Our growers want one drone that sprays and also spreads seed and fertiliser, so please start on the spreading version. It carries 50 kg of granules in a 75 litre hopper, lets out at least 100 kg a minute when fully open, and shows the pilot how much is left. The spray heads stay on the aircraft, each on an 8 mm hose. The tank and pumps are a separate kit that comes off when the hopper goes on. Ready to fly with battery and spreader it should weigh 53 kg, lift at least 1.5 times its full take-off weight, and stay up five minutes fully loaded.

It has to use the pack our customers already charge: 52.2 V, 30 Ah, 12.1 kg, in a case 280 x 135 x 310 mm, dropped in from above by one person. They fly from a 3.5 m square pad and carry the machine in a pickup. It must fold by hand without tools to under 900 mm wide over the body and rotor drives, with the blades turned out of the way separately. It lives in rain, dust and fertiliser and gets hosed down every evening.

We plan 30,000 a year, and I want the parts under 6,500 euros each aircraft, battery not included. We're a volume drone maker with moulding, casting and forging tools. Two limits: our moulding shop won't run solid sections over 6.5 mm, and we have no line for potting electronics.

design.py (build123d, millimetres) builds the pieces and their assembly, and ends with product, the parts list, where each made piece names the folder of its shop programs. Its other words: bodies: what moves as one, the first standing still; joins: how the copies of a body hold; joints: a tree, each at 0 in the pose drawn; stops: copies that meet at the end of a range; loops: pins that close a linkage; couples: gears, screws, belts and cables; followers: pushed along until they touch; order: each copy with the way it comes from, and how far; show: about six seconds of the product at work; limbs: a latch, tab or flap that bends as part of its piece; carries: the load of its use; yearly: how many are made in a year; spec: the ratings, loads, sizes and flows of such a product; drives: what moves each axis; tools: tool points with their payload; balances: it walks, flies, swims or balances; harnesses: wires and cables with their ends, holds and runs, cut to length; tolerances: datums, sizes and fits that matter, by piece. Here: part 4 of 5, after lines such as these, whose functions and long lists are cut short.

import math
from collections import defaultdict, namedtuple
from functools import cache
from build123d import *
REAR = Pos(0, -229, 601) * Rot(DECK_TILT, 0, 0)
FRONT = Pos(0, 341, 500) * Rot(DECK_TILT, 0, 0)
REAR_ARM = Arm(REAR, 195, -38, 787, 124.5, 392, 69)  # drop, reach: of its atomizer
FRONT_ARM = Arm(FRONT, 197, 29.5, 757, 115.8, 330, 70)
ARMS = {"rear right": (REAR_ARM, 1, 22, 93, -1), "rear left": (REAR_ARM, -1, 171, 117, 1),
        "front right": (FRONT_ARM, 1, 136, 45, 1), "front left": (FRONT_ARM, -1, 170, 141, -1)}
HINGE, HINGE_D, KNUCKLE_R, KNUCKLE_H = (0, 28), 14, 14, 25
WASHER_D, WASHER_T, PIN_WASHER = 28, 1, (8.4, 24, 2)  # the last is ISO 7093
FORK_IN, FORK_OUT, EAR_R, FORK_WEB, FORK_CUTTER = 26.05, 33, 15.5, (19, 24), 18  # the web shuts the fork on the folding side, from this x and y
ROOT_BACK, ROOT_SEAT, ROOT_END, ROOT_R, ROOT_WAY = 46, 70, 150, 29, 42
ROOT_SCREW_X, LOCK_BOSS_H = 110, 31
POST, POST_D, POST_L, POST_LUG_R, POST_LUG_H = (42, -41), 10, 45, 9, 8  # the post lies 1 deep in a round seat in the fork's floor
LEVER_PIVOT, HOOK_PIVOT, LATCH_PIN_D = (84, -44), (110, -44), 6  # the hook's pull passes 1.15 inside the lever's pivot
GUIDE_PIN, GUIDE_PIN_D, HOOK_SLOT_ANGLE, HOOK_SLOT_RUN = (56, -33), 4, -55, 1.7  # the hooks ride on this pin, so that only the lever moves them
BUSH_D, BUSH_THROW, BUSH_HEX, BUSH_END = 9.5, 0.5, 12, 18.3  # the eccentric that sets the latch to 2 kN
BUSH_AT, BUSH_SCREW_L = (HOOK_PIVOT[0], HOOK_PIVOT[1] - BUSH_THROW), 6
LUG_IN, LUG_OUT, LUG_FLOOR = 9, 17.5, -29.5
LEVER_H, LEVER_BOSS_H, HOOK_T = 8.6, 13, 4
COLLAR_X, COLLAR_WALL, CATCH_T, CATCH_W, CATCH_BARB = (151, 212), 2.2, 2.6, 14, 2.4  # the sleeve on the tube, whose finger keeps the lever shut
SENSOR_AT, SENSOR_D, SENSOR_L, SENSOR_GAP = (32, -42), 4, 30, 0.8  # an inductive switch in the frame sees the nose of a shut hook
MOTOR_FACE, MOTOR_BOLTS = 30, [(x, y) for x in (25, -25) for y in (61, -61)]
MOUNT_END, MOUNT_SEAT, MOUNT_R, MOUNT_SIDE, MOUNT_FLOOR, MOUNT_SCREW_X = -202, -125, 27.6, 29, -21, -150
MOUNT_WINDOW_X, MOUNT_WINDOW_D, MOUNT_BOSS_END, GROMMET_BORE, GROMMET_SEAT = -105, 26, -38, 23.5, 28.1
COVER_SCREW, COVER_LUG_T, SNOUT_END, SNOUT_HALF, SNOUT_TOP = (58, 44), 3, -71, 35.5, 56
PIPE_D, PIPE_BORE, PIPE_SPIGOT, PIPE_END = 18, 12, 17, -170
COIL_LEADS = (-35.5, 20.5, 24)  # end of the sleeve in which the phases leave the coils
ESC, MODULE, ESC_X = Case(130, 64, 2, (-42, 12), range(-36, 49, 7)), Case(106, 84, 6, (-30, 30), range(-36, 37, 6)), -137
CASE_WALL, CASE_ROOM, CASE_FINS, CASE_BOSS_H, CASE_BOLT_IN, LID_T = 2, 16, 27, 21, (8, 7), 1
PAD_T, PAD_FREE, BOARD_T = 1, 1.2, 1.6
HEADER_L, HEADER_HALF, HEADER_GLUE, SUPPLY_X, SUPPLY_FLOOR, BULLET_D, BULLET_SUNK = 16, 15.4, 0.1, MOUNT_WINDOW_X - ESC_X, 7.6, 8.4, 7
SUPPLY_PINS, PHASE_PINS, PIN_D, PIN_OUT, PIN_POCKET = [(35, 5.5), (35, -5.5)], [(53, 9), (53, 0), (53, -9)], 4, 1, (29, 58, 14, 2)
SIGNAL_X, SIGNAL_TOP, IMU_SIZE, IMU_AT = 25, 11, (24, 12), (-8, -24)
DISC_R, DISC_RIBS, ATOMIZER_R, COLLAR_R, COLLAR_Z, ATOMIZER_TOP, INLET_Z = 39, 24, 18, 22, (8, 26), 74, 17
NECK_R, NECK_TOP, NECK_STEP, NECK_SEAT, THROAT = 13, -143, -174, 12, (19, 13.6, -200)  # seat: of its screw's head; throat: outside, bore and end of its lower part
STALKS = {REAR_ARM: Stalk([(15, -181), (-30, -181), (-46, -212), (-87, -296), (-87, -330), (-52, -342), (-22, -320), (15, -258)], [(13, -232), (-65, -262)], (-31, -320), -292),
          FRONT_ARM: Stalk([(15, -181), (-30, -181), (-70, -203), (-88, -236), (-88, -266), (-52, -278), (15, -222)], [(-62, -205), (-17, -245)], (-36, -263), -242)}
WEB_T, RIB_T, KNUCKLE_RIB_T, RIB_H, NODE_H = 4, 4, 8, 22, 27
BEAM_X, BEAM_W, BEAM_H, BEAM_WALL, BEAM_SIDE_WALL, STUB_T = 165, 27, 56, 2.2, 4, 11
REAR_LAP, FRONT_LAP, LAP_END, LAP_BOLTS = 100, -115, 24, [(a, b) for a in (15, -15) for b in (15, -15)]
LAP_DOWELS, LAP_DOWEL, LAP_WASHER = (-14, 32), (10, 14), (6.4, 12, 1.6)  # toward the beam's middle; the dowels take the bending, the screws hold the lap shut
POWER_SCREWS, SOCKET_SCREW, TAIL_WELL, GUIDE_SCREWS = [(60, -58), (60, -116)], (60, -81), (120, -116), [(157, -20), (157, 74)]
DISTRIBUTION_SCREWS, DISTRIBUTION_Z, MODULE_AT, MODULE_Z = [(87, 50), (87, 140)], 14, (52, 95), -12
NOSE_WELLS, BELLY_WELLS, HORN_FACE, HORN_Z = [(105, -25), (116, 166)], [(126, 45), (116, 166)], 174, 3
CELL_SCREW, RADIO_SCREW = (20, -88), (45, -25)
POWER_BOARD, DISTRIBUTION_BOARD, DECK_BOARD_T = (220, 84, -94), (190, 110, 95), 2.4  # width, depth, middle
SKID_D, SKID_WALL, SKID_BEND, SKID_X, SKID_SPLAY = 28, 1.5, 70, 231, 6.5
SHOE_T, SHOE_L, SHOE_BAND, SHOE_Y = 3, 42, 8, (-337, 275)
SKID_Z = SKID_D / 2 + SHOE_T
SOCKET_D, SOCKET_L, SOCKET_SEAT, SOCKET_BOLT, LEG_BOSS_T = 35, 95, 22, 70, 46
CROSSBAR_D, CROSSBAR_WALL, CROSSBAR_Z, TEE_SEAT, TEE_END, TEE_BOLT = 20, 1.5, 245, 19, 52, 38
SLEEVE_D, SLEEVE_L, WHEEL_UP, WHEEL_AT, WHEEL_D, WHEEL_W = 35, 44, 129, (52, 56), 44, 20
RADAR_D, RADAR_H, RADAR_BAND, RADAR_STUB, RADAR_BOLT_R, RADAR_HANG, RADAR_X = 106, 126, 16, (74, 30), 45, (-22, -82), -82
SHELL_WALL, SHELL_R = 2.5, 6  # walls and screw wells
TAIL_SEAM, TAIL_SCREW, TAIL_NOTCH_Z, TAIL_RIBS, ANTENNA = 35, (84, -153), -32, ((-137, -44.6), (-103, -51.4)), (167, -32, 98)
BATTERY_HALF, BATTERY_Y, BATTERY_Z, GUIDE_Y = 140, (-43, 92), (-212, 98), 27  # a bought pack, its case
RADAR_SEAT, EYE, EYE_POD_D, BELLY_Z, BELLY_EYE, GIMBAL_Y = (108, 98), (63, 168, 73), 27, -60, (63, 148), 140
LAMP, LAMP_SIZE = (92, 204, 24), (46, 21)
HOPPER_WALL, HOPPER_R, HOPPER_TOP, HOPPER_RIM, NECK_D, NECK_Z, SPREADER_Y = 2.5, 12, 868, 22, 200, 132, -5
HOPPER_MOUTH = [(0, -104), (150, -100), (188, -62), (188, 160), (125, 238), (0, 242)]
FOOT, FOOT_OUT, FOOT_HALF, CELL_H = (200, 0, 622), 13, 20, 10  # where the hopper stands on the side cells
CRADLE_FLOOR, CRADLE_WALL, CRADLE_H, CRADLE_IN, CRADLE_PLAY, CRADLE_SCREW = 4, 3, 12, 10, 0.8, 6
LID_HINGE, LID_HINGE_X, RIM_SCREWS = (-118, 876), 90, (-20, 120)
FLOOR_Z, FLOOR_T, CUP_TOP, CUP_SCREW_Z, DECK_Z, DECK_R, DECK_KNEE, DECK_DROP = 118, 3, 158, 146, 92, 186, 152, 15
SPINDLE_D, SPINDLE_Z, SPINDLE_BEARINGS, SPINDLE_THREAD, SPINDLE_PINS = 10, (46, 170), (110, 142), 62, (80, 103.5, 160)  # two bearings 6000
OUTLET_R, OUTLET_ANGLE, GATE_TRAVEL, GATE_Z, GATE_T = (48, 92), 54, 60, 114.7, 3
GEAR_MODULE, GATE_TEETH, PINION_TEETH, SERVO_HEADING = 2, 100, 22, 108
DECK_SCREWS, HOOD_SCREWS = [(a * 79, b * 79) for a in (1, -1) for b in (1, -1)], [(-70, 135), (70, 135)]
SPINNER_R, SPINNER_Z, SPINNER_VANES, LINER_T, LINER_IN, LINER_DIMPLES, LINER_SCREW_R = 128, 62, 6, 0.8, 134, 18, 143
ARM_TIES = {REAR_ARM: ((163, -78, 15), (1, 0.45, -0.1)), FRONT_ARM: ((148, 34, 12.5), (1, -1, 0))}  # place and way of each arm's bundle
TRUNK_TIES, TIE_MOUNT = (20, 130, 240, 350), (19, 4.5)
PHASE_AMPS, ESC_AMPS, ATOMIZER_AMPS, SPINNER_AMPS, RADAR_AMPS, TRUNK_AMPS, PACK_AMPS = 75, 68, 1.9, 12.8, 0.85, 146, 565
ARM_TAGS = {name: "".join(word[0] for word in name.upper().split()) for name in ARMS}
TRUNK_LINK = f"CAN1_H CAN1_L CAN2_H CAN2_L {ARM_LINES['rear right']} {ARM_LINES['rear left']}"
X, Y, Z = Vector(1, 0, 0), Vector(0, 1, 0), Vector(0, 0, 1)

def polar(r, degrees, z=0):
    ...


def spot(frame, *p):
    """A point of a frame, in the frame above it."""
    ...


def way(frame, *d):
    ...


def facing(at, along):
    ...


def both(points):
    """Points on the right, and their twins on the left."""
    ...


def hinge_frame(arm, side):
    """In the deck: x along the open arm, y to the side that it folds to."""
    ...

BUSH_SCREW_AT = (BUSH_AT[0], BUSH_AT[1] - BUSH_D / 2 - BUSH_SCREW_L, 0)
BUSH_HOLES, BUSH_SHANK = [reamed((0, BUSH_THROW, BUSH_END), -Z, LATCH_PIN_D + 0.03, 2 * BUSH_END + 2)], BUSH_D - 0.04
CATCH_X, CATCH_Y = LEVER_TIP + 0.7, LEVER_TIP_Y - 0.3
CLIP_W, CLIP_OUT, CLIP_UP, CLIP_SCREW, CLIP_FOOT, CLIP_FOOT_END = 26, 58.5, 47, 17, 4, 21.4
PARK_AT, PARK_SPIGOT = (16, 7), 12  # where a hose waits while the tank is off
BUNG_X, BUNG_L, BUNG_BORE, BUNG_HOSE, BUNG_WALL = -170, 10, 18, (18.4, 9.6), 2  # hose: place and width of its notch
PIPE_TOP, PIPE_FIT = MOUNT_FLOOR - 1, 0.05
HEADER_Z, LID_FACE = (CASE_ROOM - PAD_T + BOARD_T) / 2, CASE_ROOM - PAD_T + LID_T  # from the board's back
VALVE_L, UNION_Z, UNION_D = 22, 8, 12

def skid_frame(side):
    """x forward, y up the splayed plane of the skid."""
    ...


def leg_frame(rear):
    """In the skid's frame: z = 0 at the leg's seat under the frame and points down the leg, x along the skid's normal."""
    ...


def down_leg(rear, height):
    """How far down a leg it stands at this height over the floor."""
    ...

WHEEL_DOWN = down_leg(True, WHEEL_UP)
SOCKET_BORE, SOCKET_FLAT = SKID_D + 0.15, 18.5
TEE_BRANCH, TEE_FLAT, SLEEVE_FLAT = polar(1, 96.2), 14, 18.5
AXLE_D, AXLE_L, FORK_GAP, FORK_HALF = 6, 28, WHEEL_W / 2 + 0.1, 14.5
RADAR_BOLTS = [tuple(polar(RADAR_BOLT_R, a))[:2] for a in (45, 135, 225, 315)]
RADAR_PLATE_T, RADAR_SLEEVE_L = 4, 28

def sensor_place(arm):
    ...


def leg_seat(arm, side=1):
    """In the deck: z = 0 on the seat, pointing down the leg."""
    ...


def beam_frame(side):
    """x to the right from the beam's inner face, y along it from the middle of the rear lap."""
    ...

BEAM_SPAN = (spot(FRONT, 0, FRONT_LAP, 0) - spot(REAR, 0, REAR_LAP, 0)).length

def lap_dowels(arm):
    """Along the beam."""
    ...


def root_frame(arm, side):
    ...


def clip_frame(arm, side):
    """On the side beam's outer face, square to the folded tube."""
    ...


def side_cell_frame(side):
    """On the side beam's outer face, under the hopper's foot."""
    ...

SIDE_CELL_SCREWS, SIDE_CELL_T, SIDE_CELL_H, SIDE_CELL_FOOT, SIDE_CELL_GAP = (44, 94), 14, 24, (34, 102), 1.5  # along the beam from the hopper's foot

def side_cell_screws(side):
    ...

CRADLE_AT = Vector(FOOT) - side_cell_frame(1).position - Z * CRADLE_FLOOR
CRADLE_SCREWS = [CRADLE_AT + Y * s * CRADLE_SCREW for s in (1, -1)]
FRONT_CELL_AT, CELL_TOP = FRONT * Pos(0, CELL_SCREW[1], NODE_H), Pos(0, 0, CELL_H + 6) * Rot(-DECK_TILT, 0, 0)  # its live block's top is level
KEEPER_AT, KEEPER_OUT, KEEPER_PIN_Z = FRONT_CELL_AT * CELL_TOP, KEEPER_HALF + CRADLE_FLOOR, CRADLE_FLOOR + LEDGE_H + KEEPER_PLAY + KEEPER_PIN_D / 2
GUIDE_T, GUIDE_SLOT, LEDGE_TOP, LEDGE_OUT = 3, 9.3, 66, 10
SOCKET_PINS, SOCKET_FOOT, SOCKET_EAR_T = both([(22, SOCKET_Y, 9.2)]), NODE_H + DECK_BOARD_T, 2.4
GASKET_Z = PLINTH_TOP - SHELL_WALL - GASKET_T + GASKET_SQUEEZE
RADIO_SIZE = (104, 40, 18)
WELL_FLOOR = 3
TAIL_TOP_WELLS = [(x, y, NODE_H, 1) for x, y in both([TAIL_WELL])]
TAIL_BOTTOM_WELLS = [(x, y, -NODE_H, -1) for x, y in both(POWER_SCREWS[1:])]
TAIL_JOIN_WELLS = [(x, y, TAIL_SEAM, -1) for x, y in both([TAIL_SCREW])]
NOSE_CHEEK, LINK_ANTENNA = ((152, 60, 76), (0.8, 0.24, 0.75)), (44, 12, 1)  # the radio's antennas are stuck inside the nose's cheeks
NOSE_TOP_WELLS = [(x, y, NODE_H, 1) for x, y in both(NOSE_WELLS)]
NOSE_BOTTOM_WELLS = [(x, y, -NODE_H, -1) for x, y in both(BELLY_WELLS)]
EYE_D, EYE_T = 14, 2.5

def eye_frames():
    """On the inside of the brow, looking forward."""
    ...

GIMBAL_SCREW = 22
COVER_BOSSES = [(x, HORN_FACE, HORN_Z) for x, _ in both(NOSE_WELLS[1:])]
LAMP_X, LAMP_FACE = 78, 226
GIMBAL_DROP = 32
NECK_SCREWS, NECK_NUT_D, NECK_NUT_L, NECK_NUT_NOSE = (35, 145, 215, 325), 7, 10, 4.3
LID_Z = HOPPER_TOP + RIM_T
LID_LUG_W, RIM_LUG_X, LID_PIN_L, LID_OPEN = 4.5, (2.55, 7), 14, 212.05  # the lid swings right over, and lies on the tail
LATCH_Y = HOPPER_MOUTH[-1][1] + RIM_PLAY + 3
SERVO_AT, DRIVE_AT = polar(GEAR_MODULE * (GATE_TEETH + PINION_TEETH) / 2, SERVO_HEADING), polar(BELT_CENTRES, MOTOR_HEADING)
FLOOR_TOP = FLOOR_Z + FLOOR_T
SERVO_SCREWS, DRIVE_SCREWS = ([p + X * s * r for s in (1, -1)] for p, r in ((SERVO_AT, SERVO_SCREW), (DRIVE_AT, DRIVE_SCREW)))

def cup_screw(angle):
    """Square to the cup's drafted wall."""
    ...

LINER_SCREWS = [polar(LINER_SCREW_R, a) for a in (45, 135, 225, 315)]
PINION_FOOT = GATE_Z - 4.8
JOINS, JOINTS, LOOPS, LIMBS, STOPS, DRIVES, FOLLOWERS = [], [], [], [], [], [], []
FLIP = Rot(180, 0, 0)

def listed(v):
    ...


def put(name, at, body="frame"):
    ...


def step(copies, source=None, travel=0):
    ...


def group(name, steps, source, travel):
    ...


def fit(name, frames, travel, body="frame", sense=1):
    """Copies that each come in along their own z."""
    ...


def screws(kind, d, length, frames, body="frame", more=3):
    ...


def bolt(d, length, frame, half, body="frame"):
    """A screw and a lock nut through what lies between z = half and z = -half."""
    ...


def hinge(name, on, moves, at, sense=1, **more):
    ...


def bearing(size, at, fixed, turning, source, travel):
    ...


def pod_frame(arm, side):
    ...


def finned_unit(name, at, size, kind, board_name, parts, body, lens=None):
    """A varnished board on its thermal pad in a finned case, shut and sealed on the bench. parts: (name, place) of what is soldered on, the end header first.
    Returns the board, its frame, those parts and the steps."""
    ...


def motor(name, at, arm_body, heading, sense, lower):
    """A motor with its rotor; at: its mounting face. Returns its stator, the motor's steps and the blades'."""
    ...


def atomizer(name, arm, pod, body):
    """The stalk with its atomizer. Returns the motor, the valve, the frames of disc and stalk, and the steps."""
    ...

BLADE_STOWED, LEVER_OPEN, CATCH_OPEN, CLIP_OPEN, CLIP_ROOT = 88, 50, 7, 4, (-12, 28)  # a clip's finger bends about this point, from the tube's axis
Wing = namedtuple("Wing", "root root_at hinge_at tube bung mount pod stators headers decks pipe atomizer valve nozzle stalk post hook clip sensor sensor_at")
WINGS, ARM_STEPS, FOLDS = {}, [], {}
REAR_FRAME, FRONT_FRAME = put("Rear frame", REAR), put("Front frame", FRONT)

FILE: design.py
for name, (arm, side, upper_heading, lower_heading, sense) in ARMS.items():
    body, frame_copy = name + " arm", REAR_FRAME if arm is REAR_ARM else FRONT_FRAME
    at, root_at, pod = arm.deck * hinge_frame(arm, side), root_frame(arm, side), pod_frame(arm, side)
    along, axis, pod_up = way(root_at, 1, 0, 0), way(at, 0, 0, 1), way(pod, 0, 0, 1)
    root, tube = put("Arm root right" if side > 0 else "Arm root left", root_at, body), put(name.capitalize() + " tube", root_at, body)
    mount, pipe = put("Motor mount", pod, body), put("Stalk pipe", pod, body)
    collar, bung = put("Arm collar", root_at, body), put("Arm bung", pod * Plane((BUNG_X + BUNG_L / 2, 0, 0), x_dir=-Y, z_dir=-X).location, body)
    JOINS += [[bung, tube, "press"], [tube, root, "glue"], [collar, tube, "glue"], [tube, mount, "glue"], [pipe, mount, "press"]]
    steps = [step(root), step(tube, along, 85), *screws("ISO7380", 5, 8, [root_at * turn * Pos(ROOT_SCREW_X, 0, LOCK_BOSS_H) for turn in (Location(), FLIP)], body),
             step(collar, along, arm.length + MOUNT_SEAT - COLLAR_X[0] + 5), step(bung, along, 60), step(mount, along, 70), *screws("ISO7380", 5, 8, [pod * turn * Pos(MOUNT_SCREW_X, 0, LOCK_BOSS_H) for turn in (Location(), FLIP)], body), step(pipe, -pod_up, 20)]
    stators, headers, decks, covers, late = [], [], [], [], []
    for level, half, heading, turn in (("upper", pod, upper_heading, sense), ("lower", pod * FLIP, lower_heading, -sense)):
        esc_at = half * Plane((ESC_X, MOUNT_SIDE + LID_T, 0), x_dir=X, z_dir=Y).location
        _, deck, sockets, esc_steps = finned_unit(f"{name} {level} controller", esc_at, ESC, "Controller", "Controller board", [("Phase header", Location()), ("Supply header", Location())], body,
                                                  "Green lens" if arm is REAR_ARM else "Red lens")
        stator, motor_steps, blade_steps = motor(f"{name} {level} rotor", half * Pos(0, 0, MOTOR_FACE), body, heading, turn, level == "lower")
        grommet = put("Grommet", half * facing((MOUNT_WINDOW_X, 0, 0), Y), body)
        JOINS.append([grommet, mount, "press"])
        steps.insert(1 + next(k for k, s in enumerate(steps) if s.get("put") == [mount]), step(grommet, way(half, 0, 1, 0), 15))
        steps += motor_steps + esc_steps
        covers.append(put("Pod cover", half, body))
        late += blade_steps
        stators.append(stator), headers.append(sockets), decks.append(deck)
    steps += [step(cover, way(half, 0, 1, 0), 85) for cover, half in zip(covers, (pod, pod * FLIP))]
    steps += screws("TAPPING", 3.5, 19, [half * facing((x, 7, COVER_SCREW[1]), Y) for half in (pod, pod * FLIP) for x in (COVER_SCREW[0], -COVER_SCREW[0])], body)
    case, valve, nozzle, stalk, stalk_steps = atomizer(name, arm, pod, body)
    steps += late + stalk_steps
    # hinge and latch
    pivot = at * Pos(*HINGE) * (Location() if axis.Z > 0 else FLIP)
    post, lever = put("Latch post", at * Pos(*POST, -POST_L / 2)), put("Latch lever", at, name + " lever")
    lever_pin, hook_pin = put("Lever pin", at * Pos(*LEVER_PIVOT, -LUG_OUT), body), put("Hook pin", at * Pos(*HOOK_PIVOT, -POST_L / 2), name + " hook")
    hooks = [put("Latch hook", at * Pos(0, 0, z), name + " hook") for z in (POST_L / 2 - HOOK_T, -POST_L / 2)]
    guide_pin, sensor_at = put("Guide pin", at * Pos(*GUIDE_PIN, -POST_L / 2), body), arm.deck * Pos(side * sensor_place(arm)[0], sensor_place(arm)[1], HOOK_T + SENSOR_GAP - POST_L / 2)
    sensor = put("Latch sensor", sensor_at)
    JOINS += [[post, frame_copy, "press"], [sensor, frame_copy, "glue"], [lever_pin, root, "press"], [guide_pin, root, "press"], *[[hook, hook_pin, "press"] for hook in hooks]]
    steps += [step(lever, way(at, 0, -1, 0), 40), step(lever_pin, axis, 38), step(guide_pin, axis, 44), *fit("Latch eccentric", [at * Pos(*BUSH_AT)], 40, name + " lever"),
              *screws("ISO4026", 4, BUSH_SCREW_L, [at * facing(Vector(BUSH_SCREW_AT) + Y * (BUSH_D - BUSH_SHANK) / 2, -Y)], name + " lever")]
    ARM_STEPS += [step(post, axis, 40), step(sensor, way(sensor_at, 0, 0, 1), 34), *fit("Thrust washer", [pivot * turn * Pos(0, 0, KNUCKLE_H) for turn in (Location(), FLIP)], 8), *group(body, steps, way(at, 1, 0, 0), 80),
                  *fit("Hinge pin", [pivot * Pos(0, 0, FORK_OUT)], 70, body), *fit("Large washer M8", [pivot * FLIP * Pos(0, 0, FORK_OUT)], 6, body),
                  *screws("ISO7380", 8, 16, [pivot * FLIP * Pos(0, 0, FORK_OUT + PIN_WASHER[2])], body), step(hook_pin, axis, 50), step(hooks[0], axis, 8), step(hooks[1], -axis, 8)]
    FOLDS[name] = hinge(name + " fold", "frame", body, at * Pos(*HINGE), range=[0, arm.fold], holds_by=[hooks[0], post])
    hinge(name + " lever", body, name + " lever", at * Pos(*LEVER_PIVOT), -1, range=[0, LEVER_OPEN], after={name + " catch": CATCH_OPEN}, holds_by=[collar, lever])
    hinge(name + " hook", name + " lever", name + " hook", at * Pos(*HOOK_PIVOT))
    LOOPS.append({"between": [name + " hook", body], "type": "slot", "at": listed(spot(at, *GUIDE_PIN, 0)), "axis": listed(axis), "along": listed(way(at, *polar(1, HOOK_SLOT_ANGLE)))})
    LIMBS.append({"name": name + " catch", "of": collar, "box": [[CATCH_X - CATCH_BARB - 1, CATCH_Y - 11, -CATCH_W], [CATCH_X + CATCH_T + 1, -ROOT_R, CATCH_W]],
                  "at": listed(spot(root_at, CATCH_X + CATCH_T / 2, -ROOT_R, 0)), "axis": listed(way(root_at, 0, 0, 1)), "range": [0, CATCH_OPEN]})
    clip = put("Arm clip", clip_frame(arm, side))
    LIMBS.append({"name": name + " clip", "of": clip, "box": [[CLIP_OUT + CLIP_ROOT[0], CLIP_UP + 10, -CLIP_W], [CLIP_OUT + 30, CLIP_UP + 45, CLIP_W]],
                  "at": listed(spot(clip_frame(arm, side), CLIP_OUT + CLIP_ROOT[0], CLIP_UP + CLIP_ROOT[1], 0)), "axis": listed(way(clip_frame(arm, side), 0, 0, 1)), "range": [0, CLIP_OPEN]})
    FOLLOWERS.append({"joint": name + " clip", "between": [clip, collar], "toward": -1})
    STOPS += [{"joint": name + " fold", "at": 0, "between": [root, post]}, {"joint": name + " fold", "at": arm.fold, "between": [collar, clip]},
              *[{"joint": name + " lever", "at": end, "between": [lever, root]} for end in (0, LEVER_OPEN)]]
    ARM_STEPS += [step(clip, X * side, 80), *screws("ISO4762", 4, 8, [clip_frame(arm, side) * facing((CLIP_FOOT, 0, s * CLIP_SCREW), X) for s in (1, -1)])]
    WINGS[name] = Wing(root, root_at, at, tube, bung, mount, pod, stators, headers, decks, pipe, case, valve, nozzle, stalk, post, hooks[0], clip, sensor, sensor_at)


def stowed(name):
    """An arm ready to fold: latch open, and the blades of each rotor laid together, trailing."""
    arm, side, *headings, sense = ARMS[name]
    trail = WINGS[name].hinge_at * Rot(0, 0, 250 if arm is REAR_ARM else 220)
    aim = math.degrees(math.atan2(way(trail, 1, 0, 0).Y, way(trail, 1, 0, 0).X))
    pose = {name + " catch": CATCH_OPEN, name + " lever": LEVER_OPEN}
    for level, heading, turn in zip(("upper", "lower"), headings, (sense, -sense)):
        rotor = f"{name} {level} rotor"
        pose |= {rotor: round(turn * (aim - 90 - heading)) % 360, rotor + " blade 1": BLADE_STOWED, rotor + " blade 2": -BLADE_STOWED}
    return pose


for hand in ("right", "left"):  # the front arms fold first
    FOLDS["front " + hand]["after"] = stowed("front " + hand) | {joint: value for joint, value in stowed("rear " + hand).items() if "rotor" in joint}
    FOLDS["rear " + hand]["after"] = stowed("front " + hand) | stowed("rear " + hand) | {f"front {hand} fold": FRONT_ARM.fold}

# ---------------------------------------------------------------- frame and landing gear
BEAMS = {side: put("Side beam right" if side > 0 else "Side beam left", beam_frame(side)) for side in (1, -1)}


def lap(arm, side):
    """Two dowels, pressed in from inside the frame, then four screws on washers."""
    beam, y = beam_frame(side), 0 if arm is REAR_ARM else BEAM_SPAN
    dowels = fit("Lap dowel", [beam * facing((side * BEAM_SIDE_WALL, a, 0), X * -side) for a in lap_dowels(arm)], 18)
    JOINS.extend([dowel, REAR_FRAME if arm is REAR_ARM else FRONT_FRAME, "press"] for dowel in dowels[0]["put"])
    seats = [beam * facing((side * BEAM_SIDE_WALL, y + a, b), X * side) for a, b in LAP_BOLTS]
    return dowels + fit("Washer M6", seats, BEAM_W) + screws("ISO4762", 6, 16, [seat * Pos(0, 0, LAP_WASHER[2]) for seat in seats], more=BEAM_W)


ORDER = [step(REAR_FRAME), step(BEAMS[1], X, 40), *lap(REAR_ARM, 1), step(FRONT_FRAME, way(beam_frame(1), 0, 1, 0), 100), *lap(FRONT_ARM, 1),
         step(BEAMS[-1], -X, 40), *lap(REAR_ARM, -1), *lap(FRONT_ARM, -1)]
SKIDS, TEES, LEG_SOCKETS, skid_steps = {}, {}, {}, {}
for side, hand in ((1, "right"), (-1, "left")):
    SKIDS[side] = put("Skid", skid_frame(side))
    shoes = [put("Skid shoe", Plane((side * SKID_X, y, SKID_Z), x_dir=-X, z_dir=Y).location) for y in SHOE_Y]
    JOINS += [[shoe, SKIDS[side], "snap"] for shoe in shoes]
    steps = [step(SKIDS[side]), step(shoes, -Z, 25)]
    for rear in (True, False):
        leg = skid_frame(side) * leg_frame(rear)
        down = way(leg, 0, 0, 1)
        if rear:
            at = Plane(spot(leg, 0, 0, WHEEL_DOWN), x_dir=down, z_dir=way(leg, 1, 0, 0) * -1).location
            at = at if way(at, 0, 1, 0).Y < 0 else at * FLIP
            bracket, axle = put("Wheel bracket", at), put("Wheel axle", at * Pos(*WHEEL_AT, -AXLE_L / 2))
            JOINS.append([axle, bracket, "press"])
            steps += [step(bracket, -down, WHEEL_DOWN + 10), *bolt(4, 45, at, SLEEVE_FLAT), step(put("Wheel", at * Pos(*WHEEL_AT), hand + " wheel"), way(at, 0, 1, 0), 45), step(axle, way(at, 0, 0, 1), 32)]
            hinge(hand + " wheel", "frame", hand + " wheel", at * Pos(*WHEEL_AT))
        reach = down_leg(rear, CROSSBAR_Z)
        at = TEES[side, rear] = Plane(spot(leg, 0, 0, reach), x_dir=down, z_dir=down.cross(X * -side)).location
        LEG_SOCKETS[side, rear] = put("Leg socket", leg)
        steps += [*[step(put(half, at), way(at, 0, 0, s), 20) for half, s in (("Tee half A", 1), ("Tee half B", -1))], *bolt(4, 45, at, SLEEVE_FLAT), step(LEG_SOCKETS[side, rear], -down, 80), *bolt(5, 45, leg * facing((0, 0, SOCKET_BOLT), X), SOCKET_FLAT)]
    skid_steps[side] = steps
BARS = {rear: Plane((0, *tuple(spot(TEES[1, rear], *TEE_BRANCH * TEE_BOLT))[1:]), x_dir=X, z_dir=X.cross(way(TEES[1, rear], 1, 0, 0))).location for rear in (True, False)}
CROSSBARS = {rear: put("Rear crossbar" if rear else "Front crossbar", BARS[rear]) for rear in (True, False)}
hang = Vector(0, *RADAR_HANG)
RADAR_BRACKET_AT = Plane(BARS[True].position + hang + X * (RADAR_X - RADAR_PLATE_T), x_dir=(-hang).cross(X), z_dir=X).location
across = way(RADAR_BRACKET_AT.inverse() * BARS[True], 0, 0, 1)
RADAR_BOLT_LEAN = round(math.degrees(math.atan2(across.Y, across.X)), 1)
RADAR_BRACKET = put("Radar bracket", RADAR_BRACKET_AT)
gear = [*skid_steps[1], step(list(CROSSBARS.values()), -X, 40), step(RADAR_BRACKET, -X, 140), *bolt(4, 35, BARS[True] * Pos(RADAR_X + 14, 0, 0), 13.3), *group("left skid", skid_steps[-1], -X, 40),
        *[s for at in TEES.values() for s in bolt(4, 35, at * Pos(TEE_BRANCH * TEE_BOLT), TEE_FLAT)]]
ORDER += group("landing gear", gear, -Z, 60)
TIE_MOUNTS = {side: [put("Tie mount", beam_frame(side) * Pos(side * BEAM_W / 2, y, BEAM_H / 2)) for y in TRUNK_TIES] for side in BEAMS}
JOINS += [[mount, BEAMS[side], "glue"] for side in BEAMS for mount in TIE_MOUNTS[side]]
ORDER.append(step(TIE_MOUNTS[1] + TIE_MOUNTS[-1], Z, 10))
ORDER += screws("ISO4762", 8, 60, [arm.deck * leg_seat(arm, side) * FLIP * Pos(0, 0, LEG_BOSS_T) for arm in (REAR_ARM, FRONT_ARM) for side in (1, -1)])


def radar(at, plate_t):
    parts = [put("Radar base", at), put("Radome", at)]
    return parts[0], [step(parts, way(at, 0, 0, 1), 40), *screws("ISO4762", 4, 12, [at * Pos(x, y, -plate_t) * FLIP for x, y in RADAR_BOLTS], more=30)]


REAR_RADAR_AT, FRONT_RADAR_AT = RADAR_BRACKET_AT * Pos(0, 0, RADAR_PLATE_T), FRONT * Pos(0, *RADAR_SEAT)
REAR_RADAR, steps = radar(REAR_RADAR_AT, RADAR_PLATE_T)
ORDER += steps

# ---------------------------------------------------------------- what the frames carry
UP = way(REAR, 0, 0, 1)
on = lambda deck, points, z, turn=Location(): [deck * Pos(p[0], p[1], z) * turn for p in points]
SIDE_CELLS = {side: put("Side load cell right" if side > 0 else "Side load cell left", side_cell_frame(side)) for side in (1, -1)}
for side, cell in SIDE_CELLS.items():
    ORDER += [step(cell, X * side, 15), *screws("ISO4762", 4, 20, [side_cell_frame(side) * facing(p + X * SIDE_CELL_T, X) for p in side_cell_screws(side)])]
CRADLES = [put("Hopper cradle", side_cell_frame(side) * Pos(CRADLE_AT)) for side in SIDE_CELLS]
ORDER += [step(CRADLES, Z, 15), *screws("ISO10642", 4, 10, [side_cell_frame(side) * Pos(p + Z * (CRADLE_FLOOR - 0.4)) for side in SIDE_CELLS for p in CRADLE_SCREWS])]
FRONT_CELL, KEEPER = put("Front load cell", FRONT_CELL_AT), put("Hopper keeper", KEEPER_AT)
GUIDES = [put(name, REAR * Pos(0, GUIDE_Y, 0) * Rot(0, 0, a)) for name, a in (("Battery latch", 0), ("Battery guide", 180))]
POWER, SOCKET = put("Power board", REAR * Pos(0, 0, NODE_H)), put("Battery socket", REAR)
DISTRIBUTION, RADIO = put("Distribution board", FRONT * Pos(0, 0, DISTRIBUTION_Z)), put("Radio module", FRONT * Pos(0, RADIO_SCREW[1], NODE_H))
GASKET, VISION = put("Socket gasket", REAR * Pos(0, 0, GASKET_Z)), put("Vision module", FRONT * Pos(0, RADIO_SCREW[1], NODE_H + RADIO_SIZE[2]))
JOINS += [[SOCKET, POWER, "solder"], [GASKET, SOCKET, "glue"]]
ORDER += [step(FRONT_CELL, UP, 15), *screws("ISO4762", 4, 20, on(FRONT, both([CELL_SCREW]), NODE_H + CELL_H)),
          step(KEEPER, Z, 15), *screws("ISO10642", 4, 10, [KEEPER_AT * Pos(x, 0, CRADLE_FLOOR - 0.4) for x in (CRADLE_SCREW, -CRADLE_SCREW)]), step(GUIDES, UP, 60), *screws("ISO4762", 4, 12, on(REAR, both(GUIDE_SCREWS), NODE_H + GUIDE_T)),
          *group("power board", [step(POWER), step(SOCKET, UP, 10), step(GASKET, UP, 30)], UP, 20), *screws("ISO4762", 4, 12, on(REAR, both(POWER_SCREWS), SOCKET_FOOT) + on(REAR, both([SOCKET_SCREW]), SOCKET_FOOT + SOCKET_EAR_T)),
          step(DISTRIBUTION, UP, 30), *screws("ISO4762", 4, 12, on(FRONT, both(DISTRIBUTION_SCREWS), DISTRIBUTION_Z + DECK_BOARD_T)),
          step(RADIO, UP, 15), step(VISION, UP, 15), *screws("ISO4762", 4, 45, on(FRONT, both([RADIO_SCREW]), NODE_H + 2 * RADIO_SIZE[2]))]
MODULES = {}
for side, kind in ((1, "Avionics"), (-1, "Payload")):
    at = FRONT * Plane((side * MODULE_AT[0], MODULE_AT[1], MODULE_Z), x_dir=Y, z_dir=-Z).location
    parts = [("Module header", Location()), *([("Inertial unit", Pos(*IMU_AT, BOARD_T))] if side > 0 else [])]
    _, deck, soldered, steps = finned_unit(kind.lower() + " module", at, MODULE, "Module", kind + " board", parts, "frame")
    MODULES[kind] = soldered[0], deck
    ORDER += steps
ORDER += ARM_STEPS

# ---------------------------------------------------------------- shells
wells = lambda deck, points: screws("ISO4762", 4, 12, [deck * facing((x, y, foot + up * WELL_FLOOR), Z * up) for x, y, foot, up in points])


def eye(at):
    camera = put("Stereo camera", at)
    return camera, [{"put": [camera], "path": [listed(way(at, 0, 0, -7.5)), listed(UP * (-70 if at.position.Z > FRONT.position.Z else 60))]}, *fit("Camera nut", [at * Pos(0, 0, EYE_T)], 8)]


TAIL_TOP, TAIL_BOTTOM, NOSE_TOP, NOSE_BOTTOM, FRONT_COVER = put("Tail top", REAR), put("Tail bottom", REAR), put("Nose top", FRONT), put("Nose bottom", FRONT), put("Front cover", FRONT)
ANTENNAS = {side: put("Satellite antenna", REAR * Pos(side * ANTENNA[0], *ANTENNA[1:])) for side in (1, -1)}
JOINS.append([put("Tail seal", REAR), TAIL_TOP, "glue"])
ORDER += group("tail top", [step(TAIL_TOP), step(JOINS[-1][0], -UP, 12), step(list(ANTENNAS.values()), UP, 12), *fit("Thin nut M8", on(REAR, both([ANTENNA]), ANTENNA[2] - SHELL_WALL, FLIP), 10)], UP, 110)
ORDER += [*wells(REAR, TAIL_TOP_WELLS), step(TAIL_BOTTOM, -UP, 75), *wells(REAR, TAIL_BOTTOM_WELLS), *screws("TAPPING", 3.5, 19, on(REAR, TAIL_JOIN_WELLS, TAIL_SEAM - WELL_FLOOR, FLIP))]
EYES_AT = [FRONT * f for f in eye_frames()] + on(FRONT, both([BELLY_EYE]), BELLY_Z + SHELL_WALL, FLIP)
EYES, eye_steps = zip(*[eye(at) for at in EYES_AT])
FRONT_RADAR, steps = radar(FRONT_RADAR_AT, SHELL_WALL)
LINKS_AT = [FRONT * Plane(p, x_dir=Vector(n).cross(Z) * n[0], z_dir=-Vector(n)).location * Pos(0, 0, SHELL_WALL) for p, n in zip(both(NOSE_CHEEK[:1]), both(NOSE_CHEEK[1:]))]
LINKS = [put("Link antenna", at) for at in LINKS_AT]
JOINS += [[link, NOSE_TOP, "glue"] for link in LINKS]
ORDER += group("nose top", [step(NOSE_TOP), *[step(link, way(at, 0, 0, 1), 10) for link, at in zip(LINKS, LINKS_AT)], *eye_steps[0], *eye_steps[1], *steps], UP, 110) + wells(FRONT, NOSE_TOP_WELLS)
GIMBAL_AT = FRONT * Pos(0, GIMBAL_Y, BELLY_Z)
YOKE, CAMERA = put("Camera yoke", GIMBAL_AT), put("Pilot camera", GIMBAL_AT, "pilot camera")
hinge("camera tilt", "frame", "pilot camera", GIMBAL_AT * facing((0, 0, -GIMBAL_DROP), X), range=[-90, 15])
DRIVES.append({"joint": "camera tilt", "by": [YOKE, CAMERA], "rated": 0.05, "peak": 0.1, "speed": 90})
steps = [step(NOSE_BOTTOM), *eye_steps[2], *eye_steps[3], step([YOKE, CAMERA], -UP, 10), *screws("ISO7380", 3, 8, on(FRONT, both([(GIMBAL_SCREW, GIMBAL_Y)]), BELLY_Z + SHELL_WALL))]
ORDER += group("nose bottom", steps, -UP, 60) + wells(FRONT, NOSE_BOTTOM_WELLS)
AHEAD = way(FRONT, 0, 1, 0)
LAMPS_AT = [FRONT * Plane((x, LAMP_FACE - 8, LAMP[2]), x_dir=X, z_dir=Y).location for x in (LAMP_X, -LAMP_X)]
LAMPS = [put("Headlamp", at) for at in LAMPS_AT]
steps = [step(FRONT_COVER), step(LAMPS, AHEAD, 25), *screws("ISO7380", 3, 8, [at * Pos(x, 0, -SHELL_WALL) * FLIP for at in LAMPS_AT for x in (14, -14)])]
ORDER += group("front cover", steps, AHEAD, 40) + screws("ISO4762", 4, 12, [FRONT * facing(Vector(p) + Y * WELL_FLOOR, Y) for p in COVER_BOSSES])

# ---------------------------------------------------------------- hopper, spreader and battery
HOPPER, RIM, LID = put("Hopper", Location()), put("Lid rim", Location()), put("Hopper lid", Location(), "lid")
steps = [step(HOPPER), step(RIM, Z, 20), *[s for y in RIM_SCREWS for side in (1, -1) for s in bolt(4, 16, facing((side * (HOPPER_MOUTH[2][0] + 1.17), y, HOPPER_TOP - 8), X * side), 3.67)]]
steps.append({"put": [LID], "turn": {"at": [0, *LID_HINGE], "axis": [1, 0, 0], "angle": 8}, "from": [0, 0, 1], "travel": 40})
for x in (LID_HINGE_X, -LID_HINGE_X):
    JOINS.append([put("Lid pin", facing((x - LID_PIN_L / 2, *LID_HINGE), X)), RIM, "press"])
    steps.append(step(JOINS[-1][0], X, 24))
hinge("lid", "frame", "lid", facing((0, *LID_HINGE), X), range=[0, LID_OPEN], after={"lid latch": 5}, holds_by="hand")
STOPS += [{"joint": "lid", "at": 0, "between": [LID, RIM]}, {"joint": "lid", "at": LID_OPEN, "between": [LID, TAIL_TOP]}]
LIMBS += [{"name": "lid latch", "of": LID, "box": [[-21, LATCH_Y - 1.5, LID_Z - 24], [21, LATCH_Y + 4, LID_Z - 0.5]], "at": [0, LATCH_Y + 1.5, LID_Z], "axis": [1, 0, 0], "range": [0, 5]}]
SPREADER = Pos(0, SPREADER_Y, 0)
for at in (SPREADER * cup_screw(a) * Pos(0, 0, -7.5) for a in NECK_SCREWS):
    JOINS.append([put("Neck nut", at), HOPPER, "press"])
    steps.append(step(JOINS[-1][0], way(at, 0, 0, -1), 10))
KEEPER_PIN = put("Keeper pin", KEEPER_AT * facing((KEEPER_OUT, 0, KEEPER_PIN_Z), X))
JOINS += [[KEEPER_PIN, KEEPER, "snap"], *[[HOPPER, seat, "rests"] for seat in (*CRADLES, KEEPER)]]
ORDER += [*group("hopper", steps, Z, 640), step(KEEPER_PIN, X, 2 * KEEPER_OUT + 10)]

BODY, DECK, HOOD, BELT = (put(name, SPREADER) for name in ("Spreader body", "Spreader deck", "Drive hood", "Belt"))
SPINDLE, STIRRER, SPINNER, BIG_PULLEY = (put(name, SPREADER, "spinner") for name in ("Spindle", "Stirrer", "Spinner", "Spindle pulley"))
GATE = put("Gate", SPREADER, "gate")
servo_at, drive_at = SPREADER * Pos(SERVO_AT), SPREADER * Pos(DRIVE_AT)
mesh = servo_at * Rot(0, 0, SERVO_HEADING + 180 + 180 / PINION_TEETH)
SERVO, SERVO_SHAFT, PINION = put("Gate actuator", servo_at), put("Gate actuator shaft", mesh, "gate pinion"), put("Pinion", mesh, "gate pinion")
DRIVE, DRIVE_SHAFT, SMALL_PULLEY = put("Spinner motor", drive_at), put("Spinner motor shaft", drive_at, "spinner motor"), put("Motor pulley", drive_at, "spinner motor")
seats = [bearing(6000, SPREADER * Pos(0, 0, z), "frame", "spinner", Z, SPINDLE_Z[1] - z + 2) for z in SPINDLE_BEARINGS]
pins = [put("Drive pin", SPREADER * facing((-9, 0, z), X), "spinner") for z in SPINDLE_PINS]
JOINS += [[SMALL_PULLEY, DRIVE_SHAFT, "press"], *[[pin, SPINDLE, "press"] for pin in pins], *[j for (outer, inner), _ in seats for j in ([outer, BODY, "press"], [inner, SPINDLE, "press"])]]
steps = [step(BODY), *group("spindle", [step(SPINDLE), seats[0][1]], -Z, 70), seats[1][1], step([SERVO, SERVO_SHAFT], Z, 15), step([DRIVE, DRIVE_SHAFT], Z, 28),
         *[s for kind, points in (("ISO10642", SERVO_SCREWS), ("ISO7380", DRIVE_SCREWS)) for s in screws(kind, 3, 8, [SPREADER * Pos(p + Z * FLOOR_Z) * FLIP for p in points])],
         step(STIRRER, Z, 25), step(pins[2], X, 22), step(GATE, -Z, 75), step(PINION, -Z, 12),
         *fit("Washer M3", [servo_at * Pos(0, 0, PINION_FOOT) * FLIP], 6, "gate pinion"), *screws("ISO7380", 3, 6, [servo_at * Pos(0, 0, PINION_FOOT - 0.5) * FLIP], "gate pinion"),
         step(BIG_PULLEY, -Z, 68), step(pins[1], X, 48), step(SMALL_PULLEY, -Z, 16),
         {"put": [BELT], "in_place": "wound"}, step(DECK, -Z, 75), step(HOOD, Z, 65), *screws("TAPPING", 3.5, 19, on(SPREADER, DECK_SCREWS, FLOOR_TOP) + on(SPREADER, HOOD_SCREWS, FLOOR_TOP + 3)),
         step(put("Guard ring", SPREADER), -Z, 25), *screws("TAPPING", 3.5, 9.5, [SPREADER * Pos(p + Z * (DECK_Z - LINER_T)) * FLIP for p in LINER_SCREWS]),
         step(pins[0], X, 22), step(SPINNER, -Z, 45), *fit("Wave washer M8", [SPREADER * Pos(0, 0, SPINNER_Z) * FLIP], 20, "spinner"), *fit("Wing nut", [SPREADER * Pos(0, 0, SPINNER_Z - 0.5) * FLIP], 20, "spinner")]
ORDER += group("spreader", steps, -Z, 45) + screws("ISO7380", 5, 12, [SPREADER * cup_screw(a) for a in NECK_SCREWS])
hinge("spinner", "frame", "spinner", SPREADER)
hinge("spinner motor", "frame", "spinner motor", drive_at)
hinge("gate", "frame", "gate", SPREADER, range=[0, GATE_TRAVEL])
hinge("gate pinion", "frame", "gate pinion", servo_at)
COUPLES = [{"follows": "spinner motor", "drive": "spinner", "between": [SMALL_PULLEY, BIG_PULLEY], "belt": BELT},
           {"follows": "gate pinion", "drive": "gate", "ratio": -GATE_TEETH / PINION_TEETH, "between": [PINION, GATE]}]
DRIVES += [{"joint": "spinner", "by": [DRIVE, DRIVE_SHAFT], "rated": 4.5, "peak": 9, "speed": 7800}, {"joint": "gate", "by": [SERVO, SERVO_SHAFT], "rated": 4, "peak": 8, "speed": 60}]

BATTERY = put("Battery", REAR)
JOINS.append([BATTERY, GUIDES[0], "snap"])
ORDER.append(step(BATTERY, UP, 350))

# ================================================================ wiring
# Pack rail, 52.2 V, 210 A in hover and 565 A at rated thrust: battery, its socket, power board. From there by a 100 A fuse, ring lugs and AWG6 to each rear
#   speed controller, and by an AWG2 trunk on each side beam to the distribution board, which feeds the front ones likewise. Each controller plugs in by
#   bullets, drives its motor by three 10 mm2 leads, limits their current by its shunts, and caps the rotor at 2,050 rpm.
# Fused from it: 3 A to each atomizer by its arm's harness, 15 A to the spinner motor by the payload lead.
# 12 V: seven 100 V converters on the distribution board, each limited to 1.5 A: two for the flight controller alone, and one each for radio and pilot camera,
#   front radar, vision, lamps, and gate, payload module and latch sensors. One on the power board feeds the rear radar and latch sensors.
# CAN1 joins the flight controller, the battery and the speed controllers, which each have a PWM throttle line as well; a lower controller sets its atomizer
#   by a line of its own. CAN2 joins radars, vision module, radio and payload module. The motors don't start until all four latch sensors see a shut hook.
# The three load cells reach the payload module through the distribution board. There is no brake and no stop button: the remote control's motor stop ends all throttle, and the battery's switch cuts all.
# The flight controller lands the aircraft with a fifth of the charge left.
# Against wash water and fertiliser, each lug has an adhesive-lined sleeve, and after the last test the deck boards' studs and plugs are sealed over with silicone.
# The pumps belong to the spray tank, which is off the aircraft: the atomizers' hoses wait on blind spigots, and their discs only turn dry.
HARNESSES = []
NODE_NETS, CELL_NETS = "{0} GND CAN2_H CAN2_L", "EXCITE CELL{0}_P CELL{0}_N GND"
COLOURS = {"+12V": "red", "GND": "black", "EXCITE": "red"}


def way_points(frame, *points, side=1):
    return [listed(spot(frame, side * x, y, z)) for x, y, z in points]


def socket(board, number, **more):
    return {"board": board, "ref": f"J{number}", **more}


def stud(board, number, size, side, out, **more):
    """A ring terminal on one of a deck board's studs; out is that of the right side."""
    deck = REAR if board == POWER else FRONT
    return socket(board, number, by=f"ring M{size}", out=listed(way(deck, side * out[0], out[1], 0).normalized()), row=listed(way(deck, 0, 0, 1)), **more)


def end(copy, by, frame, at, out, **more):
    return {"on": copy, "by": by, "at": listed(spot(frame, *at)), "out": listed(way(frame, *out).normalized()), **more}


def hold(frame, at, along, side=1, **more):
    return {"at": way_points(frame, at, side=side)[0], "along": listed(way(frame, side * Vector(along).X, *tuple(along)[1:]).normalized()), **more}


def straight(nets, a, b, size="AWG26 PTFE", amps=0.1):
    """Pin to like pin; the supply pair carries the amps."""
    return [[net, f"{a}.{k}", f"{b}.{k}", f"{size} {COLOURS.get(net.split('_')[0], 'white' if net[-1] in 'HP' else 'blue')}", amps if net.split("_")[0] in COLOURS else 0.05] for k, net in enumerate(nets.split(), 1)]


def harness(name, after, ends, runs, wires=(), holds=None, cables=()):
    """A run's free lengths stand in CUT_LENGTHS, in the order of its stretches."""
    lengths, laid = iter(CUT_LENGTHS.get(name, ())), []
    for run in runs:
        via, stops = [], [s for s in run["via"] if isinstance(s, str)]
        for stop in run["via"]:
            via += [stop, next(lengths, 0)] if isinstance(stop, str) and stop != stops[-1] else [stop]
        laid.append(run | {"via": via})
    HARNESSES.append({"name": name, "after": after, "ends": ends, "holds": holds or {}, "runs": laid, "wires": list(wires), "cables": list(cables)})


def run(*via, **more):
    return {"via": list(via), **more}

CUT_LENGTHS = {
    **{f"{name} {level} phases": [75] for name in ARMS for level in ("upper", "lower")},
    "rear right arm": [770, 165, 195, 143, 175, 94, 92, 66, 61, 94, 92, 62, 63], "rear left arm": [770, 165, 195, 143, 180, 94, 92, 61, 53, 94, 92, 53, 55],
    "front right arm": [730, 155, 192, 143, 125, 94, 92, 70, 91, 94, 92, 80, 103], "front left arm": [730, 155, 195, 143, 125, 94, 92, 62, 85, 94, 92, 73, 100],
    "rear right latch": [150, 76], "rear left latch": [150, 76], "front right latch": [165, 34], "front left latch": [165, 34],
    "rear right hose": [1445], "rear left hose": [1430], "front right hose": [1350], "front left hose": [1350],
    **dict.fromkeys(("right trunk", "left trunk"), [80, 112, 84, 131, 112, 114, 114, 132, 80, 103, 110, 140, 150, 85, 175, 135]),
    "rear radar": [360, 115, 95, 100, 120], "radio": [65], "vision": [75], "front cell": [145], "front radar": [125], "pilot camera": [75, 112], "avionics module": [125], "payload module": [125],
    **{f"{hand} {name}": cut for hand in ("right", "left") for name, cut in (("lamp", [135]), ("upper camera", [180]), ("lower camera", [230, 105]), ("link antenna", [155]))},
    "payload": [340, 145, 90], "spreader": [140, 65, 34],
}
PHASE_WIRE, FEED_WIRE, TRUNK_WIRE, LAST_ARM = "10 mm2 silicone ", "AWG6 silicone ", "AWG2 silicone ", WINGS["front left"].hook
BULLET = {"amps": 90, "mm2": 14}  # 6 mm, with solder cups
# A fold draws 75 of bundle round the knuckle. That and 30 to spare lie in a bow at the hinge and a long coil in the tube, between the deck's tie and the bung.
COIL_R, COIL_PITCH = 12, 150
HOSE_WAYS = {REAR_ARM: [(231, -28, -13), (208, -20, -24), (196, -4, -44), (200, 40, -46), (204, 100, -38)],
             FRONT_ARM: [(237, 23, 13), (212, 18, 24), (198, 4, 42), (202, -40, 42), (205, -110, 38)]}


def coil(wing, arm, r):
    """A point at each quarter turn, from the root toward the pod."""
    quarters = range(int((arm.length + BUNG_X - ROOT_SEAT - 50) / COIL_PITCH * 4) + 1)
    return way_points(wing.root_at, *[(ROOT_SEAT + 15 + k * COIL_PITCH / 4, *tuple(polar(r, 90 * k))[:2]) for k in quarters])


for name, wing in WINGS.items():
    arm, side = ARMS[name][:2]
    rear, left, deck, pod, tag = arm is REAR_ARM, side < 0, arm.deck, wing.pod, ARM_TAGS[name]
    board, frame_copy = (POWER, REAR_FRAME) if rear else (DISTRIBUTION, FRONT_FRAME)
    on_deck, in_pod = (lambda *p: way_points(deck, *p, side=side)), (lambda *p: way_points(pod, *p))
    halves, fitted = (pod, pod * FLIP), {"after": f"@{name} arm"}
    ends = {"signal": socket(board, 9 + left, **fitted), "atomizer": end(wing.atomizer, "JST PA 3", wing.nozzle, (9, 0, ATOMIZER_TOP), Z, row=listed(way(pod, 0, 1, 0)), fitted_in_place=True)}
    holds = {"deck": hold(deck, *ARM_TIES[arm], side, tie=frame_copy, **fitted), "tip": hold(pod, (BUNG_X, 0, 0), X, by=wing.bung),
             **{key: hold(pod, (1.7 - PIPE_BORE / 2, 0, z), Z, by="glue", on=wing.pipe) for key, z in (("seal", PIPE_TOP - 4), ("outlet", PIPE_END + 4))}}
    elbow = on_deck((181, -62, 15), (188, -32, 16), (204, -12, 7)) if rear else on_deck((166, 12, 17), (190, 4, 15), (213, 10, 5))
    runs = [run("deck", *elbow, *way_points(wing.root_at, (ROOT_BACK, 0, 0)), *coil(wing, arm, COIL_R), "tip", cover="braid"),
            run("signal", *(on_deck((72, -118, 64), (108, -92, 60)) if rear else on_deck((92, 118, 50), (128, 105, 40))), "deck", cover="twisted"),
            run("tip", *in_pod((-105, 0, -15), (-60, 0, -6), (-22, 0, -5), (-8, 0, -7), (-4.5, 0, -16)), "seal", "outlet", *in_pod((-4.5, 0, THROAT[2])), *way_points(wing.stalk, (-10, 0, THROAT[2] - 18), (-arm.reach + 22, 0, ATOMIZER_TOP - arm.drop + 26)), "atomizer", cover="twisted")]
    wires = [[f"ATOM_{tag}", "signal.1", "atomizer.1", "AWG22 PTFE red", ATOMIZER_AMPS], ["GND", "signal.2", "atomizer.2", "AWG22 PTFE black", ATOMIZER_AMPS], [f"SPRAY_{tag}", "lower_bus.6", "atomizer.3", "AWG26 PTFE yellow", 0.01]]
    for k, (level, half, (phases, supply), card) in enumerate(zip(("upper", "lower"), halves, wing.headers, wing.decks)):
        row, (pin_x, pin_y) = {"row": listed(way(card, 0, 1, 0))}, SUPPLY_PINS[0]
        ends |= {level: end(supply, "bullet", card, (pin_x, 0, SUPPLY_FLOOR), Z, pitch=2 * pin_y, **row, **BULLET), level + "_bus": end(supply, "JST GH 6", card, (SIGNAL_X, 0, SIGNAL_TOP), Z, keyed="label", **row)}
        runs += [run("tip", *way_points(half, (-122, 8, 0)), level), run("tip", *way_points(half, (-130, 16, 0), (ESC_X + SIGNAL_X - 2, 23, 0)), level + "_bus", cover="twisted")]
        for pin, (pole, net, colour) in enumerate((("plus", f"FEED_{tag}{k + 1}", "red"), ("minus", "GND", "black"))):
            ends[f"{level}_{pole}"] = stud(board, 1 + k + 2 * pin + 4 * left, 5, side, (1, -0.3 if rear and pole == "plus" else 0), **fitted)
            runs.append(run(f"{level}_{pole}", "deck", cover="shrink"))
            wires.append([net, f"{level}_{pole}.1", f"{level}.{pin + 1}", FEED_WIRE + colour, ESC_AMPS])
        wires.append([f"PWM_{tag}{k + 1}", f"signal.{k + 5}", f"{level}_bus.5", "AWG26 PTFE green", 0.01])
        harness(f"{name} {level} phases", f"@{name} {level} controller",
                {"sockets": end(phases, "bullet", card, (ESC.length / 2 - BULLET_SUNK, 0, HEADER_Z), X, pitch=PHASE_PINS[0][1], **row, **BULLET),
                 "coils": end(wing.stators[k], "lead", half * Pos(0, 0, MOTOR_FACE), COIL_LEADS, -Z, row=listed(way(half, 0.5, 0.87, 0)))},
                [run("sockets", *way_points(half, (-46, 35, 7), (-38, 25, 30)), "coils")], [[phase, f"sockets.{pin}", f"coils.{pin}", PHASE_WIRE + "black", PHASE_AMPS] for pin, phase in enumerate("UVW", 1)])
    for net, pin, colour in (("CAN1_H", 1, "white"), ("CAN1_L", 2, "blue")):
        wires += [[net, a, b, "AWG26 PTFE " + colour, 0.05] for a, b in ((f"signal.{pin + 2}", f"upper_bus.{pin}"), (f"upper_bus.{pin + 2}", f"lower_bus.{pin}"))]
    harness(name + " arm", wing.pipe, ends, runs, wires, holds)
    tape, ways = (((142, -101, 7.6), (1, 0.7, 0)), [(80, -141, 46), (104, -141, 26), (130, -122, 12), (186, -66, 13)]) if rear else (((178, 58.5, 7.6), (1, 0.2, 0)), [(100, 134, 36), (130, 112, 24), (152, 70, 14), (196, 57, 14)])
    harness(name + " latch", LAST_ARM, {"board": socket(board, 11 + left), "sensor": end(wing.sensor, "lead", wing.sensor_at, (0, 0, SENSOR_L), Z)},
            [run("board", *on_deck(*ways[:3]), "rib", *on_deck(ways[3]), "sensor", cover="twisted")], straight(f"{'+12V' if rear else '+12V_GATE'} GND LATCH_{tag}", "board", "sensor", "AWG28 PTFE", 0.01),
            {"rib": hold(deck, *tape, side, by="tape", on=frame_copy)})
    # with the hopper in place of the tank, the hose lies along the side beam, on the spigot of its arm's clip
    barb, clip_at = (COLLAR_R + 2 + VALVE_L, 0, INLET_Z), clip_frame(arm, side)
    toward = math.copysign(1, spot(clip_at.inverse(), wing.hinge_at.position).Z)
    harness(name + " hose", wing.pipe, {"valve": end(wing.valve, "fitting", wing.nozzle, barb, X), "tank": end(wing.clip, "fitting", clip_at, (*PARK_AT, toward * (CLIP_W / 2 + PARK_SPIGOT)), Z * toward, after=wing.clip)},
            [run("valve", *way_points(wing.stalk, (barb[0] - arm.reach + 22, 0, INLET_Z - arm.drop + 26), (2, 0, STALKS[arm].spout)), *in_pod((2, 0, THROAT[2]), (1.6, 0, PIPE_END), (1.8, 0, -24), (2, 0, -8), (-14, 0, 10), (-50, 0, 11), (-140, 0, 16), (BUNG_X, 0, BUNG_HOSE[0]), (BUNG_X - 25, 0, BUNG_HOSE[0])),
                 *coil(wing, arm, -COIL_R)[::-1], *on_deck(*HOSE_WAYS[arm]), "tank")],
            cables=[{"kind": "white PU hose 8x6", "d": 8, "from": "valve", "to": "tank"}])

for side, hand in ((1, "right"), (-1, "left")):
    left, beam = side < 0, beam_frame(side)
    aft, fore = (lambda *p: way_points(REAR, *p, side=side)), (lambda *p: way_points(FRONT, *p, side=side))
    ends = {"rear_plus": stud(POWER, 13 + 2 * left, 6, side, (1, 0.05)), "rear_minus": stud(POWER, 14 + 2 * left, 6, side, (1, -0.1)),
            "front_plus": stud(DISTRIBUTION, 13 + 2 * left, 6, side, (0.6, -1)), "front_minus": stud(DISTRIBUTION, 14 + 2 * left, 6, side, (0.7, -1)),
            "cell": end(SIDE_CELLS[side], "lead", side_cell_frame(side), (6, side * 12, 36), (-0.3, side, 0)), "scale": socket(DISTRIBUTION, 26 + left, keyed="label"),
            "antenna": end(ANTENNAS[side], "SMA", REAR, (side * ANTENNA[0], ANTENNA[1], ANTENNA[2] - 9), -Z), "receiver": end(RADIO, "SMA", FRONT, (side * RADIO_SIZE[0] / 2, -14, NODE_H + 9), X * side)}
    holds = {"tail": hold(REAR, (156, -66, 50), (0.55, 1, 0), side), "nose": hold(FRONT, (134, -8, 40), (-1, 1, 0), side), "mast": hold(REAR, (174, 12, 46), Y, side),
             **{f"tie{k}": hold(beam, (BEAM_W / 2, y, BEAM_H / 2 + TIE_MOUNT[1] + 9.5), Y, side, tie=mount) for k, (y, mount) in enumerate(zip(TRUNK_TIES, TIE_MOUNTS[side]), 1)}}
    runs = [run("rear_plus", *aft((128, -98, 48)), "tail"), run("rear_minus", *aft((122, -130, 42), (143, -106, 48)), "tail"), run("tail", *aft((172, -24, 48)), "mast", "tie1", *way_points(beam, (BEAM_W / 2 - 7, TRUNK_TIES[1] - 50, BEAM_H / 2 + TIE_MOUNT[1] + 9.5), side=side), "tie2", "tie3", "tie4", *fore((176, -85, 40), (163, -48, 42)), "nose", cover="braid"),
            run("nose", "front_minus"), run("nose", *fore((85, 14, 34)), "front_plus"), run("cell", "tie3"), run("nose", *fore((80, 22, 50), (42, 48, 44)), "scale", cover="twisted"),
            run("antenna", *aft((160, -42, 62), (150, -60, 70), (166, -62, 60), (178, -20, 58)), "mast"), run("nose", *fore((105, 6, 44)), "receiver")]
    wires = [["VBAT", "rear_plus.1", "front_plus.1", TRUNK_WIRE + "red", TRUNK_AMPS], ["GND", "rear_minus.1", "front_minus.1", TRUNK_WIRE + "black", TRUNK_AMPS], *straight(CELL_NETS.format(1 + left), "cell", "scale", amps=0.02)]
    if not left:
        ends |= {"rear_bus": socket(POWER, 17), "front_bus": socket(DISTRIBUTION, 17)}
        runs += [run("rear_bus", *aft((42, -126, 58), (100, -100, 66)), "tail", cover="twisted"), run("nose", *fore((80, 10, 50), (42, 34, 44)), "front_bus", cover="twisted")]
        wires += straight(TRUNK_LINK, "rear_bus", "front_bus")
    harness(hand + " trunk", LAST_ARM, ends, runs, wires, holds, [{"kind": "coax RG178", "d": 1.8, "from": "antenna", "to": "receiver"}])

leg = skid_frame(-1) * leg_frame(True)
harness("rear radar", LAST_ARM, {"board": socket(POWER, 18), "radar": end(REAR_RADAR, "M8 4", REAR_RADAR_AT, (0, 0, -RADAR_STUB[1]), -Z)},
        [run("board", *way_points(REAR, (-44, -140, 50), (-66, -146, 20), (-84, -132, -28), (-135, -66, -26), (-146, -48, -28)), "tie1", "tie2", "tie3", *way_points(leg, (0, 26, 350)), "tie4", [-204, -424, 172], [-186, -412, 160], "radar", cover="sleeve")],
        straight(NODE_NETS.format("+12V"), "board", "radar", "AWG22 PTFE", RADAR_AMPS), {f"tie{k}": hold(leg, (0, 15.8, z), Z, tie=SKIDS[-1]) for k, z in enumerate((112, 215, 305, 395), 1)})


def nose_way(points, side):
    """A number among the points is the x at which the lead is taped to the frame's front rib."""
    via = [way_points(FRONT, p, side=side)[0] if isinstance(p, tuple) else "rib" for p in points]
    return via, {"rib": hold(FRONT, (x, NOSE_WELLS[1][1] + 6.3, 0), Z, side, by="tape", on=FRONT_FRAME) for x in points if not isinstance(x, tuple)}


def nose_lead(name, number, nets, unit, amps, *points, side=1, size="AWG26 PTFE"):
    via, holds = nose_way(points, side)
    harness(name, LAST_ARM, {"board": socket(DISTRIBUTION, number, keyed="label"), "unit": unit}, [run("board", *via, "unit", cover="twisted")], straight(nets, "board", "unit", size, amps), holds)


def nose_coax(name, module, x, z, unit, *points, side):
    """From the front of the radio or the vision module."""
    via, holds = nose_way(points, side)
    port = end(module, "U.FL", FRONT, (side * x, RADIO_FACE, z), Y, exit=listed(UP), keyed="label")
    harness(name, LAST_ARM, {"port": port, "unit": unit}, [run("port", *via, "unit")], holds=holds, cables=[{"kind": "coax 1.13", "d": 1.13, "from": "port", "to": "unit"}])


VIDEO_NETS, RADIO_FACE, RADIO_Z = NODE_NETS.format("+12V_LINK") + " VIDEO_P VIDEO_N", RADIO_SCREW[1] + RADIO_SIZE[1] / 2, NODE_H + 8
VISION_Z = RADIO_Z + RADIO_SIZE[2]
nose_lead("radio", 20, VIDEO_NETS, end(RADIO, "JST GH 6", FRONT, (0, RADIO_FACE, RADIO_Z), Y, row=[1, 0, 0]), 0.65, (0, 36, 40))
nose_lead("pilot camera", 21, VIDEO_NETS, end(YOKE, "lead", GIMBAL_AT, (0, 0, 0), Z), 0.35, (0, 158, 40), 0, (0, 165, -22), (0, 146, -38))
nose_lead("front radar", 22, NODE_NETS.format("+12V_RADAR"), end(FRONT_RADAR, "JST XA 4", FRONT_RADAR_AT, (0, 0, -RADAR_STUB[1]), -Z, row=[1, 0, 0]), RADAR_AMPS, (14, 130, 46), (36, 112, 40), (20, 96, 40), size="AWG22 PTFE")
nose_lead("vision", 23, NODE_NETS.format("+12V_EYES"), end(VISION, "JST GH 4", FRONT, (0, RADIO_FACE, VISION_Z), Y, row=[1, 0, 0]), 0.9, (14, 36, 52))
nose_lead("front cell", 28, CELL_NETS.format(3), end(FRONT_CELL, "lead", FRONT, (-10, CELL_SCREW[1] + 7, NODE_H + 3), Y), 0.02, (-18, 34, 36), (-16, 5, 24.5), (-14, -25, 24.5), (-12, -60, 24))
